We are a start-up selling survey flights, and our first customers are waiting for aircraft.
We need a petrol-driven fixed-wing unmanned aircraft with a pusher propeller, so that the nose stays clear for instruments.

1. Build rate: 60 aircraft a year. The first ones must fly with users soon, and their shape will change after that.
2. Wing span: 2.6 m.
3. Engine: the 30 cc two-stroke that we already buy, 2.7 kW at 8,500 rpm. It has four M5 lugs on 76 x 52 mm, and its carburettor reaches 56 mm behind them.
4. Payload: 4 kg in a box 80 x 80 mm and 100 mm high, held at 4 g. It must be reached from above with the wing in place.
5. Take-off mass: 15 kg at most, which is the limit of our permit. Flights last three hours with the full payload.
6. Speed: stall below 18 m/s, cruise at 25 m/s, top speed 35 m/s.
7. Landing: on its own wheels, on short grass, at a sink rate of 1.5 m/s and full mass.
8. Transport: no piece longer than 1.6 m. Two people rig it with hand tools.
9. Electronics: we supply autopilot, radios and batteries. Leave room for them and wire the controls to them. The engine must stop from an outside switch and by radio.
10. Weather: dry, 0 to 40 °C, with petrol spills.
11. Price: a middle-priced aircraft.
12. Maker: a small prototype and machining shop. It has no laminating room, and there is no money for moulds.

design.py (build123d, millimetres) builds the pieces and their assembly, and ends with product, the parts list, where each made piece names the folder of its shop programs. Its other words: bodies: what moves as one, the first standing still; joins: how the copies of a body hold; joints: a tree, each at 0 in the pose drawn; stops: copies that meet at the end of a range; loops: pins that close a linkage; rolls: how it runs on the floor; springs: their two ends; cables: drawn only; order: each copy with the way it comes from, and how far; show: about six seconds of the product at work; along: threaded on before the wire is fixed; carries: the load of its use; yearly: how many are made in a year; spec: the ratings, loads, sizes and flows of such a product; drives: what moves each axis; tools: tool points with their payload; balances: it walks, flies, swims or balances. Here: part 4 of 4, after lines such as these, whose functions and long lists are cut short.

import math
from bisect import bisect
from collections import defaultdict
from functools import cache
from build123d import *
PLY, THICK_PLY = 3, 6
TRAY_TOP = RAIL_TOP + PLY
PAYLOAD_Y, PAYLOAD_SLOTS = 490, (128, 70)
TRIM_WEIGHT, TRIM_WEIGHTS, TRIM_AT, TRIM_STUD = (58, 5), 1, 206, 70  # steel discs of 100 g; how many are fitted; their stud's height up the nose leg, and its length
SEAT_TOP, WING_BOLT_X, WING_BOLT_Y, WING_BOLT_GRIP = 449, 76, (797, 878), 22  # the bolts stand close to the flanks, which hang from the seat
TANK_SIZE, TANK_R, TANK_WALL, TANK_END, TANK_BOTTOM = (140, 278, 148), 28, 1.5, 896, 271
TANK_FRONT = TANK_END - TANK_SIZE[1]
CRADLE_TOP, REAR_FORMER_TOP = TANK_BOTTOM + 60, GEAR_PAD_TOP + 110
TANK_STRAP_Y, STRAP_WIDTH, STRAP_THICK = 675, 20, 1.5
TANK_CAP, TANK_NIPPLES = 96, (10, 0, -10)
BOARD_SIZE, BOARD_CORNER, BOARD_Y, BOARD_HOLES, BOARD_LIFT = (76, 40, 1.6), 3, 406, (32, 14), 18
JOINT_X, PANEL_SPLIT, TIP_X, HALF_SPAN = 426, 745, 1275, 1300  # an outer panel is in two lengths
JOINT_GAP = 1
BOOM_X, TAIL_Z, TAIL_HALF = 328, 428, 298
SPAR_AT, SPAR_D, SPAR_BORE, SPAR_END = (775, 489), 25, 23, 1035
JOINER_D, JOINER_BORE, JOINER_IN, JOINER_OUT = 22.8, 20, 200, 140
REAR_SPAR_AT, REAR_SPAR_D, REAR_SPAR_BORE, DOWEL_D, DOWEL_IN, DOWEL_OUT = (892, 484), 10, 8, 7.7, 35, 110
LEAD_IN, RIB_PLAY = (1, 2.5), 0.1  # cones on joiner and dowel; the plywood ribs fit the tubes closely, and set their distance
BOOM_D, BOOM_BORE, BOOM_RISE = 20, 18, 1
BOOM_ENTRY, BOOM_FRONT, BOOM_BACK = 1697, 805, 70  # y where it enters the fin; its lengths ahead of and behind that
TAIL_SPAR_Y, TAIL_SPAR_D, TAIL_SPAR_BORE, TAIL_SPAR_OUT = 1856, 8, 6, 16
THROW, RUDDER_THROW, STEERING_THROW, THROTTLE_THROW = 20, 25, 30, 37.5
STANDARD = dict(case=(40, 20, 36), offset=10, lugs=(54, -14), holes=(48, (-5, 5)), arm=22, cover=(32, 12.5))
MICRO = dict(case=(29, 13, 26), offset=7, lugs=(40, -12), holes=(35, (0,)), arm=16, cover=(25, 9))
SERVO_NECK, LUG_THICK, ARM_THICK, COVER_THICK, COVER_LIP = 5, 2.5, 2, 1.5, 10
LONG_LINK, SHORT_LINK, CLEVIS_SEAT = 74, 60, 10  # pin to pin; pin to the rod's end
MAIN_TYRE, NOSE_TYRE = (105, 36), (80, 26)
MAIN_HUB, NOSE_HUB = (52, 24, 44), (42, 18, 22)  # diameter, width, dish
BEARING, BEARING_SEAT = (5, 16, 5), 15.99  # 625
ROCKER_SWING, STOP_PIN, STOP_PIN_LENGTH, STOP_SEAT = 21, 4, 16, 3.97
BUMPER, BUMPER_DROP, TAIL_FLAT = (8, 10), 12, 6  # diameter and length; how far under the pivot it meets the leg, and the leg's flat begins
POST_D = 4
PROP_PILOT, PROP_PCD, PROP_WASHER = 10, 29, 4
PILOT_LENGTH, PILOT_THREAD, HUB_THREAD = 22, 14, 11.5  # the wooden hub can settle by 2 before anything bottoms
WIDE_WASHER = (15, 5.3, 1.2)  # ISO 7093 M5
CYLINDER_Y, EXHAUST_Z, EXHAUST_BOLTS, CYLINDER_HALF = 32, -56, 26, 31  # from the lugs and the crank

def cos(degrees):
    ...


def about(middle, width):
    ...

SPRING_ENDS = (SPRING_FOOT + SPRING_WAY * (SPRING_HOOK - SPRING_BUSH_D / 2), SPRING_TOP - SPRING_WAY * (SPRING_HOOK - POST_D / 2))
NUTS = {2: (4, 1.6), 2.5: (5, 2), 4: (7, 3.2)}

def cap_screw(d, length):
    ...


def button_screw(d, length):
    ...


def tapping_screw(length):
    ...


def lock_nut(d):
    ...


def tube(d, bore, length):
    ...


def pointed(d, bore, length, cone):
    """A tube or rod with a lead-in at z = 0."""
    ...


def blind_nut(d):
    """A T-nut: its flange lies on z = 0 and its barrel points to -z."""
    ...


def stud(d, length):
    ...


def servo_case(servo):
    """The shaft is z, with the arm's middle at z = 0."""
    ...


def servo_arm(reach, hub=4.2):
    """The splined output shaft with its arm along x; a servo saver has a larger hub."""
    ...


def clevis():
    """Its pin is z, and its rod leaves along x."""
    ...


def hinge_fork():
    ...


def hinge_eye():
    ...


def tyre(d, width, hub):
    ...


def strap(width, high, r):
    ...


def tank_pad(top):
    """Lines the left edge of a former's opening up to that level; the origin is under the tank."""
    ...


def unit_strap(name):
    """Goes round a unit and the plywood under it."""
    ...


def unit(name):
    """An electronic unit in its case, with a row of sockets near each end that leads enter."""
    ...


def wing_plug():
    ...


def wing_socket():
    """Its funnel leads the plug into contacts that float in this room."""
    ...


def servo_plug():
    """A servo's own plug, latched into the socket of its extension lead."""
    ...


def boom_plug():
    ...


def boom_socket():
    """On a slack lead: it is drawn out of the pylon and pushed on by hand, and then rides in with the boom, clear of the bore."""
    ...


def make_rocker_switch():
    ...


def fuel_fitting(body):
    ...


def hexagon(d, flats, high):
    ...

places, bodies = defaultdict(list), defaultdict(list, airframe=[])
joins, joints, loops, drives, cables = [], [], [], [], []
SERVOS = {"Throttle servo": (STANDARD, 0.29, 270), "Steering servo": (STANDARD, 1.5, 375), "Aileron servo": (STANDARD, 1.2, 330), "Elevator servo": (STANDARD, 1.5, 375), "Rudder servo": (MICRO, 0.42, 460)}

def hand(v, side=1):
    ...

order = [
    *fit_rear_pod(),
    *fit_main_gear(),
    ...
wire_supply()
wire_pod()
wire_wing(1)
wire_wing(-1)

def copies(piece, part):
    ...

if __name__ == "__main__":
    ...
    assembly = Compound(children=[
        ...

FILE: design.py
        *copies("Joiner", pointed(JOINER_D, JOINER_BORE, JOINER_IN + JOINER_OUT, LEAD_IN[0])),  # Joiner
        *copies("Wing dowel", pointed(DOWEL_D, 0, DOWEL_IN + DOWEL_OUT, LEAD_IN[1])),  # Wing dowel
        *copies("Tail spar", tube(TAIL_SPAR_D, TAIL_SPAR_BORE, 2 * (TAIL_HALF + TAIL_SPAR_OUT))),  # Tail spar
        *copies("Throttle servo", servo_case(STANDARD)),  # Throttle servo
        *copies("Throttle servo arm", servo_arm(STANDARD["arm"])),  # Throttle servo arm
        *copies("Steering servo", servo_case(STANDARD)),  # Steering servo
        *copies("Steering servo arm", servo_arm(STANDARD["arm"], 7.5)),  # Steering servo arm
        *copies("Aileron servo", servo_case(STANDARD)),  # Aileron servo
        *copies("Aileron servo arm", servo_arm(STANDARD["arm"])),  # Aileron servo arm
        *copies("Elevator servo", servo_case(STANDARD)),  # Elevator servo
        *copies("Elevator servo arm", servo_arm(STANDARD["arm"])),  # Elevator servo arm
        *copies("Rudder servo", servo_case(MICRO)),  # Rudder servo
        *copies("Rudder servo arm", servo_arm(MICRO["arm"])),  # Rudder servo arm
        *copies("Servo plug", servo_plug()),  # Servo plug
        *copies("Clevis", clevis()),  # Clevis
        *copies("Long pushrod", stud(2.5, LONG_LINK - 2 * CLEVIS_SEAT)),  # Long pushrod
        *copies("Short pushrod", stud(2.5, SHORT_LINK - 2 * CLEVIS_SEAT)),  # Short pushrod
        *copies("Hinge fork", hinge_fork()),  # Hinge fork
        *copies("Hinge eye", hinge_eye()),  # Hinge eye
        *copies("Main tyre", tyre(*MAIN_TYRE, MAIN_HUB)),  # Main tyre
        *copies("Nose tyre", tyre(*NOSE_TYRE, NOSE_HUB)),  # Nose tyre
        *copies("Bearing outer ring", tube(BEARING[1], 9.2, BEARING[2])),  # Bearing outer ring
        *copies("Bearing inner ring", tube(8.5, BEARING[0], BEARING[2])),  # Bearing inner ring
        *copies("Tank strap", strap(TANK_SIZE[0], TANK_SIZE[2] + PLY, TANK_R)),  # Tank strap
        *copies("Tank pad", tank_pad(SEAT_TOP)),  # Tank pad
        *copies("Cradle pad", tank_pad(CRADLE_TOP)),  # Cradle pad
        *copies("Payload strap", strap(PAYLOAD_SLOTS[0] - STRAP_THICK, PLY, 0.8)),  # Payload strap
        *copies("Bumper", tube(BUMPER[0], STOP_PIN, BUMPER[1])),  # Bumper
        *copies("Filler valve", fuel_fitting(10)),  # Filler valve
        *copies("Vent fitting", fuel_fitting(7)),  # Vent fitting
        *copies("Firewall washer", tube(*WIDE_WASHER)),  # Firewall washer
        *copies("Trim washer", tube(*WIDE_WASHER)),  # Trim washer
        *copies("Trim stud", stud(5, TRIM_STUD)),  # Trim stud
        *copies("Trim nut", lock_nut(5)),  # Trim nut
        *copies("Flight battery strap", unit_strap("Flight battery")),  # Flight battery strap
        *copies("Ignition battery strap", unit_strap("Ignition battery")),  # Ignition battery strap
        *copies("Ignition box strap", unit_strap("Ignition box")),  # Ignition box strap
        *copies("Flight battery", unit("Flight battery")),  # Flight battery
        *copies("Ignition battery", unit("Ignition battery")),  # Ignition battery
        *copies("Flight fuse", unit("Flight fuse")),  # Flight fuse
        *copies("Ignition fuse", unit("Ignition fuse")),  # Ignition fuse
        *copies("Regulator", unit("Regulator")),  # Regulator
        *copies("Power module", unit("Power module")),  # Power module
        *copies("Autopilot", unit("Autopilot")),  # Autopilot
        *copies("Satellite receiver", unit("Satellite receiver")),  # Satellite receiver
        *copies("Airspeed sensor", unit("Airspeed sensor")),  # Airspeed sensor
        *copies("Telemetry radio", unit("Telemetry radio")),  # Telemetry radio
        *copies("Receiver", unit("Receiver")),  # Receiver
        *copies("Ignition box", unit("Ignition box")),  # Ignition box
        *copies("Ignition cut-off", unit("Ignition cut-off")),  # Ignition cut-off
        *copies("Switch", make_rocker_switch()),  # Switch
        *copies("Wing plug", wing_plug()),  # Wing plug
        *copies("Wing socket", wing_socket()),  # Wing socket
        *copies("Boom plug", boom_plug()),  # Boom plug
        *copies("Boom socket", boom_socket()),  # Boom socket
        *copies("Board post", hexagon(3, 5.5, BOARD_LIFT)),  # Board post
        *copies("Blind nut M4", blind_nut(4)),  # Blind nut M4
        *copies("Blind nut M5", blind_nut(5)),  # Blind nut M5
        *copies("Fin screw", cap_screw(4, 20)),  # Fin screw
        *copies("Long tapping screw", tapping_screw(9.5)),  # Long tapping screw
        *copies("Short tapping screw", tapping_screw(6.5)),  # Short tapping screw
        *copies("Clevis screw", cap_screw(2, 8)),  # Clevis screw
        *copies("Clevis nut", hexagon(2, *NUTS[2])),  # Clevis nut
        *copies("Board screw", button_screw(3, 10)),  # Board screw
        *copies("Tiller screw", cap_screw(3, 12)),  # Tiller screw
        *copies("Spring post", cap_screw(POST_D, 25)),  # Spring post
        *copies("Post nut", hexagon(POST_D, *NUTS[POST_D])),  # Post nut
        *copies("Pushrod nut", hexagon(2.5, *NUTS[2.5])),  # Pushrod nut
        *copies("Stop pin", tube(STOP_PIN, 0, STOP_PIN_LENGTH)),  # Stop pin
        *copies("Tray screw", button_screw(4, 10)),  # Tray screw
        *copies("Rocker screw", button_screw(4, 20)),  # Rocker screw
        *copies("Spring screw", button_screw(3, 20)),  # Spring screw
        *copies("Spring nut", lock_nut(3)),  # Spring nut
        *copies("Clamp screw", button_screw(4, 20)),  # Clamp screw
        *copies("Lock screw", button_screw(4, 30)),  # Lock screw
        *copies("Block screw", cap_screw(4, 25)),  # Block screw
        *copies("Silencer screw", cap_screw(4, 12)),  # Silencer screw
        *copies("Prop screw", cap_screw(4, 30)),  # Prop screw
        *copies("Boom screw", cap_screw(4, 35)),  # Boom screw
        *copies("Lock nut", lock_nut(4)),  # Lock nut
        *copies("Engine screw", cap_screw(5, 90)),  # Engine screw
        *copies("Wing washer", tube(10, 5.3, 1)),  # Wing washer
        *copies("Gear screw", button_screw(5, 20)),  # Gear screw
        *copies("Spinner screw", cap_screw(5, 20)),  # Spinner screw
        *copies("Wing screw", cap_screw(5, 30)),  # Wing screw
        *copies("Axle screw", cap_screw(5, 45)),  # Axle screw
        *copies("Nose axle screw", cap_screw(5, 40)),  # Nose axle screw
        *copies("Axle nut", lock_nut(5)),  # Axle nut
    ])

GREY = "#b2b6bd paint"
CARBON = {"material": "carbon fibre", "finish": "#2a2b2d plastic"}


def made(piece, material, finish):
    return {piece: {"folder": piece.lower().replace(" ", "_"), "material": material, "finish": finish}}


def thread(d, pitch, a, b):
    return {"male": False, "d": d, "pitch": pitch, "from": list(a), "to": list(b)}


def carbon_tube(d, bore, length):
    """Bought cut to length; joiner and dowel come ground to size and pointed."""
    return {"bought": f"carbon tube {d} x {bore} x {length}" if bore else f"carbon rod {d} x {length}", "grams": round(math.pi / 4 * (d * d - bore * bore) * length * 0.00155), **CARBON}


def servo_pieces(model, words, grams):
    name = f"{words}, 6 V, {SERVOS[model][1]} N m"
    return {model: {"bought": name, "finish": "black plastic", "grams": grams - 3}, model + " arm": {"bought": name, "finish": "white plastic", "grams": 3}}


ENGINE_NAME = "two-stroke petrol engine 30 cc, 2.7 kW at 8500 rpm, with pump carburettor and Hall sensor, timed to turn clockwise as seen from its hub"
product = {
    "name": "Twin-boom pusher UAV, 2600 span",
    "yearly": 60,
    "pieces": {
        **{k: v for piece in (
            "Pod front", "Pod rear left", "Pod rear right", "Hatch", "Centre wing left", "Centre wing right", "Panel root left", "Panel root right", "Panel tip left", "Panel tip right", "Aileron left", "Aileron right",
            "Fin left", "Fin right", "Rudder", "Tailplane", "Elevator", "Servo cover", "Rudder servo cover", "Spinner",
        ) for k, v in made(piece, "PA12", GREY).items()},
        **{k: v for piece in (
            "Nose former", "Nose deck", "Bay former", "Hatch former", "Rail", "Tray", "Tray rib", "Tank cradle", "Tank floor", "Wing former", "Gear former", "Rear gear former", "Gear plate", "Wing seat", "Firewall", "End rib", "Root rib",
        ) for k, v in made(piece, "plywood", "plywood").items()},
        **{k: v for piece in (
            "Main hub", "Nose hub", "Bearing spacer", "Main spacer", "Nose spacer", "Leg sleeve", "Tiller", "Standoff", "Prop washer", "Tail pin", "Wing tab", "Wing sleeve", "Gear sleeve",
        ) for k, v in made(piece, "aluminium 6061-T6", "aluminium").items()},
        **made("Boom insert", "PA12", "white plastic"),
        **made("Main bow", "aluminium 7075-T6", "black paint"),
        **made("Nose leg", "aluminium 7075-T6", "aluminium"),
        **made("Rocker left", "stainless steel 304", "stainless steel"),
        **made("Rocker right", "stainless steel 304", "stainless steel"),
        **made("Rocker bush", "phosphor bronze", "bronze"),
        **made("Spring bush", "phosphor bronze", "bronze"),
        **made("Nose spring", "spring steel", "zinc steel"),
        **made("Trim weight", "mild steel S235", "zinc steel"),
        **made("Steering block", "acetal (POM)", "white plastic"),
        **made("Horn", "phenolic laminate", "black plastic"),
        **made("Rudder horn", "phenolic laminate", "black plastic"),
        **made("Servo board", "FR4", "green plastic"),
        "Centre spar": carbon_tube(SPAR_D, SPAR_BORE, 2 * JOINT_X),
        "Rear spar": carbon_tube(REAR_SPAR_D, REAR_SPAR_BORE, 2 * JOINT_X),
        "Panel spar": carbon_tube(SPAR_D, SPAR_BORE, SPAR_END - JOINT_X - JOINT_GAP),
        "Joiner": carbon_tube(JOINER_D, JOINER_BORE, JOINER_IN + JOINER_OUT),
        "Wing dowel": carbon_tube(DOWEL_D, 0, DOWEL_IN + DOWEL_OUT),
        "Tail spar": carbon_tube(TAIL_SPAR_D, TAIL_SPAR_BORE, 2 * (TAIL_HALF + TAIL_SPAR_OUT)),
        "Boom": carbon_tube(BOOM_D, BOOM_BORE, BOOM_FRONT + BOOM_BACK),
        "Engine": {"bought": ENGINE_NAME, "material": "aluminium", "finish": "aluminium", "grams": 730, "threads": [thread(4, 0.7, (CYLINDER_HALF, CYLINDER_Y, z), (CYLINDER_HALF - 12, CYLINDER_Y, z)) for z in about(EXHAUST_Z, EXHAUST_BOLTS)]},
        "Crankshaft": {"bought": ENGINE_NAME, "material": "steel", "finish": "steel", "grams": 175, "threads": [
            *(thread(4, 0.7, *[(x * PROP_PCD / 2 * cos(45), y * PROP_PCD / 2 * cos(45), z) for z in (0, -HUB_THREAD)]) for x in (1, -1) for y in (1, -1)),
            thread(5, 0.8, *[(0, 0, PILOT_LENGTH - z) for z in (0, PILOT_THREAD)]),
        ]},
        "Throttle lever": {"bought": ENGINE_NAME, "finish": "black plastic", "grams": 5},
        "Silencer": {"bought": "side silencer for a 30 cc engine", "material": "aluminium", "finish": "black paint", "grams": 60},
        # An ordinary propeller, facing forward on the reversed engine. At full throttle: 6500 rpm standing, 7500 in the climb, 8500 from 30 m/s; it cruises at 6300
        "Propeller": {"bought": "right-hand propeller 22 x 9, beech", "material": "beech", "finish": "#f0b90c paint", "grams": 100},
        "Tank": {"bought": "fuel tank 5 litres with weighted pickup, fill and vent", "material": "HDPE", "finish": "white plastic", "grams": 250},
        "Tank strap": {"bought": "hook-and-loop strap 20 x 600", "material": "fabric", "finish": "black fabric", "grams": 10},
        **{f"{name} strap": {"bought": f"hook-and-loop strap 20 x {length}", "material": "fabric", "finish": "black fabric", "grams": 4} for name, length in (("Flight battery", 220), ("Ignition battery", 200), ("Ignition box", 200))},
        "Payload strap": {"bought": "hook-and-loop strap 20 x 600", "material": "fabric", "finish": "black fabric", "grams": 10},
        **{f"{name} pad": {"bought": f"self-adhesive NBR foam strip 3 x 12 x {length}", "material": "foam", "finish": "black rubber", "grams": grams} for name, length, grams in (("Tank", 145, 0.8), ("Cradle", 60, 0.3))},
        "Bumper": {"bought": "polyurethane bush 8 x 4 x 10", "material": "TPU", "finish": "black rubber", "grams": 0.5},
        "Grommet": {"bought": "split grommet 6 x 10 for a wall of 6, rubber NBR", "material": "rubber NBR", "finish": "black rubber", "grams": 0.7},
        "Filler valve": {"bought": "self-closing petrol filler for 3 mm hose", "material": "aluminium", "finish": "aluminium", "grams": 4},
        "Vent fitting": {"bought": "bulkhead fuel fitting for 3 mm hose", "material": "aluminium", "finish": "aluminium", "grams": 2},
        **servo_pieces("Throttle servo", "standard servo, nylon gears, ball bearing", 45),
        **servo_pieces("Steering servo", "strong standard servo, metal gears, ball bearings, sprung servo saver", 60),
        **servo_pieces("Aileron servo", "standard servo, metal gears, ball bearings", 55),
        **servo_pieces("Elevator servo", "strong standard servo, metal gears, ball bearings", 58),
        **servo_pieces("Rudder servo", "digital micro servo, metal gears, ball bearing", 22),
        "Servo plug": {"bought": "latching servo plug and socket, 3 poles at 2.54", "finish": "black plastic", "grams": 1},
        "Clevis": {"bought": "bolted clevis M2.5", "material": "aluminium", "finish": "aluminium", "grams": 1, "threads": [thread(2.5, 0.45, (CLEVIS_SEAT + 6, 0, 0), (CLEVIS_SEAT - 1, 0, 0)), thread(2, 0.4, (0, 0, -ARM_THICK / 2 - 0.15), (0, 0, -3))]},
        "Long pushrod": {"bought": f"ROD M2.5x{LONG_LINK - 2 * CLEVIS_SEAT}"},
        "Short pushrod": {"bought": f"ROD M2.5x{SHORT_LINK - 2 * CLEVIS_SEAT}"},
        "Hinge fork": {"bought": "pinned hinge point 3 x 48", "material": "PA6", "finish": "white plastic", "grams": 0.3},
        "Hinge eye": {"bought": "pinned hinge point 3 x 48", "material": "PA6", "finish": "white plastic", "grams": 0.3},
        "Main tyre": {"bought": "ribbed foam-filled tyre 105 x 36", "material": "rubber", "finish": "black rubber", "grams": 75},
        "Nose tyre": {"bought": "ribbed foam-filled tyre 80 x 26", "material": "rubber", "finish": "black rubber", "grams": 35},
        "Bearing outer ring": {"bought": "BEARING 625"},
        "Bearing inner ring": {"bought": "BEARING 625"},
        "Flight battery": {"bought": "lithium-ion pack 2S3P 18650, 7.2 V 10500 mAh, with protection and thermistor", "finish": "blue plastic", "grams": 310},
        "Ignition battery": {"bought": "lithium-ion pack 2S 18650, 7.2 V 3500 mAh, with protection and thermistor", "finish": "blue plastic", "grams": 105},
        **{f"{name} fuse": {"bought": f"blade fuse {amps} A in a holder", "finish": "black plastic", "grams": 7} for name, amps in (("Flight", 15), ("Ignition", 3))},
        "Regulator": {"bought": "voltage regulator 6 V 25 A", "finish": "red paint", "grams": 45},
        "Power module": {"bought": "power module 5 V 3 A, with voltage and current sensing to 30 A", "finish": "black plastic", "grams": 14},
        "Autopilot": {"bought": "autopilot 5 V 2 W with inertial sensors and barometer, on dampers", "finish": "black plastic", "grams": 38},
        "Satellite receiver": {"bought": "satellite receiver with compass, 5 V", "finish": "black plastic", "grams": 18},
        "Airspeed sensor": {"bought": "differential pressure sensor, I2C, 5 V", "finish": "black plastic", "grams": 5},
        "Telemetry radio": {"bought": "telemetry radio 900 MHz, 5 V 1 W", "finish": "black plastic", "grams": 16},
        "Receiver": {"bought": "control receiver 2.4 GHz, 5 V", "finish": "black plastic", "grams": 12},
        "Ignition box": {"bought": "electronic ignition 4.8 to 8.4 V", "finish": "aluminium", "grams": 120},
        "Ignition cut-off": {"bought": "optically isolated ignition switch 8.4 V 5 A", "finish": "red plastic", "grams": 12},
        "Switch": {"bought": "SWITCH rocker"},
        "Wing plug": {"bought": "keyed blind-mate plug, 9 poles of 5 A and one coaxial", "finish": "green plastic", "grams": 4},
        "Wing socket": {"bought": "keyed blind-mate socket with floating contacts, 9 poles of 5 A and one coaxial", "finish": "green plastic", "grams": 4},

        "Boom plug": {"bought": "keyed round plug, 6 poles of 5 A", "finish": "black plastic", "grams": 4},
        "Boom socket": {"bought": "keyed round push-pull cable socket, 6 poles of 5 A", "finish": "black plastic", "grams": 4},
        "Pitot tube": {"bought": "pitot-static tube 7 x 220", "material": "aluminium", "finish": "aluminium", "grams": 18},
        "Whip aerial": {"bought": "whip aerial 900 MHz on an elbow", "finish": "black plastic", "grams": 22},
        "Wing aerial": {"bought": "stub aerial 2.4 GHz on an elbow", "finish": "black plastic", "grams": 9},
        "Tip light": {"bought": "LED position light 6 V 0.5 W", "finish": "chrome", "grams": 4},
        "Latch": {"bought": "toggle latch 9 x 28", "material": "stainless steel", "finish": "stainless steel", "grams": 4},
        "Latch keeper": {"bought": "keeper for a toggle latch", "material": "stainless steel", "finish": "stainless steel", "grams": 1},
        "Board post": {"bought": "nylon spacer M3 x 18", "material": "PA6", "finish": "white plastic", "grams": 0.4, "threads": [thread(3, 0.5, (0, 0, BOARD_LIFT), (0, 0, 0))]},
        **{f"Blind nut M{d}": {"bought": f"pronged T-nut M{d}", "material": "steel", "finish": "zinc steel", "threads": [thread(d, pitch, (0, 0, 1), (0, 0, 0.3 - THICK_PLY))]} for d, pitch in ((4, 0.7), (5, 0.8))},
        **{f"{name} washer": {"bought": "wide washer 5.3 x 15 x 1.2", "material": "steel", "finish": "zinc steel"} for name in ("Firewall", "Trim")},
        "Stop pin": {"bought": f"hardened dowel pin {STOP_PIN} m6 x {STOP_PIN_LENGTH}", "material": "steel", "finish": "steel"},  # ISO 8734
        "Fin screw": {"bought": "ISO4762 M4x20", "finish": "blackened steel"},
        **{piece: {"bought": size, "finish": "zinc steel"} for piece, size in {
            "Long tapping screw": "TAPPING 2.2x9.5", "Short tapping screw": "TAPPING 2.2x6.5", "Clevis screw": "ISO4762 M2x8", "Clevis nut": "ISO4032 M2", "Board screw": "ISO7380 M3x10", "Tiller screw": "ISO4762 M3x12", "Spring post": "ISO4762 M4x25",
            "Post nut": "ISO4032 M4", "Pushrod nut": "ISO4032 M2.5", "Tray screw": "ISO7380 M4x10", "Rocker screw": "ISO7380 M4x20", "Lock screw": "ISO7380 M4x30", "Block screw": "ISO4762 M4x25",
            "Silencer screw": "ISO4762 M4x12", "Prop screw": "ISO4762 M4x30", "Boom screw": "ISO4762 M4x35", "Lock nut": "ISO10511 M4", "Engine screw": "ISO4762 M5x90", "Wing washer": "ISO7089 M5",
            "Gear screw": "ISO7380 M5x20", "Spinner screw": "ISO4762 M5x20", "Wing screw": "ISO4762 M5x30", "Axle screw": "ISO4762 M5x45", "Nose axle screw": "ISO4762 M5x40", "Axle nut": "ISO7040 M5",
            "Spring screw": "ISO7380 M3x20", "Spring nut": "ISO10511 M3", "Clamp screw": "ISO7380 M4x20", "Trim stud": f"ROD M5x{TRIM_STUD}", "Trim nut": "ISO7040 M5",
        }.items()},
    },
    "bodies": dict(bodies),
    "joins": joins,
    "joints": joints,
    "loops": loops,
    "stops": [{"joint": "suspension", "at": at, "between": [copy, "Nose leg-1"]} for at, copy in ((0, "Stop pin-1"), (ROCKER_SWING, "Bumper-1"))],
    "springs": [{"copy": "Nose spring-1", "from": ["rocker", hand(SPRING_ENDS[0])], "to": ["steering", hand(SPRING_ENDS[1])]}],
    "drives": drives,
    "rolls": {"along": [0, -1, 0], "wheels": [["left wheel", "Main tyre-1"], ["right wheel", "Main tyre-2"], ["nose wheel", "Nose tyre-1"]]},
    # The neutral point lies at 44 % of the root chord. Full or dry, the aircraft balances at 22 to 32 % with these trim weights on the nose stud:
    # none from 3 kg of payload up, one with 2.5 kg (as drawn), three with 2 kg, seven with 1 kg, and eleven with none
    "tools": [{"on": "Tray-1", "at": [0, PAYLOAD_Y, 360], "payload_kg": 4}],
    "carries": [{"on": ["Tray-1"], "newtons": 40}],  # at rest
    "balances": True,
    "cables": cables,
    "order": order,
    "show": [
        {"move": {"left aileron": THROW, "right aileron": THROW, "elevator": -THROW, "left rudder": RUDDER_THROW, "right rudder": RUDDER_THROW, "steering": STEERING_THROW, "suspension": 15}, "seconds": 1},
        {"move": {"left aileron": -THROW, "right aileron": -THROW, "elevator": THROW, "left rudder": -RUDDER_THROW, "right rudder": -RUDDER_THROW, "steering": -STEERING_THROW, "suspension": 0}, "seconds": 1.2},
        {"move": {"left aileron": 0, "right aileron": 0, "elevator": 0, "left rudder": 0, "right rudder": 0, "steering": 0, "throttle": -THROTTLE_THROW, "propeller": 360}, "seconds": 1},
        {"move": {"propeller": 2880, "throttle": THROTTLE_THROW, "elevator": 12, "roll": 700}, "seconds": 3, "steady": True},
    ],
    "spec": {
        "size": [2 * HALF_SPAN, 2105, None],  # 2050 long without the pitot tube
        "grams": 7800,
        "loads": [{"on": "Tray-1", "newtons": 160, "way": [0, 0, -1], "at": [0, PAYLOAD_Y, TRAY_TOP]}],  # the payload at 4 g
        "volts": 7.2,
        "flows": [{"of": "petrol", "bar": 0.05, "bore": 2.5, **{end: [x, TANK_FRONT - 18, TANK_BOTTOM + TANK_CAP] for end, x in (("in", TANK_NIPPLES[0]), ("out", TANK_NIPPLES[2]))}}],
    },
}
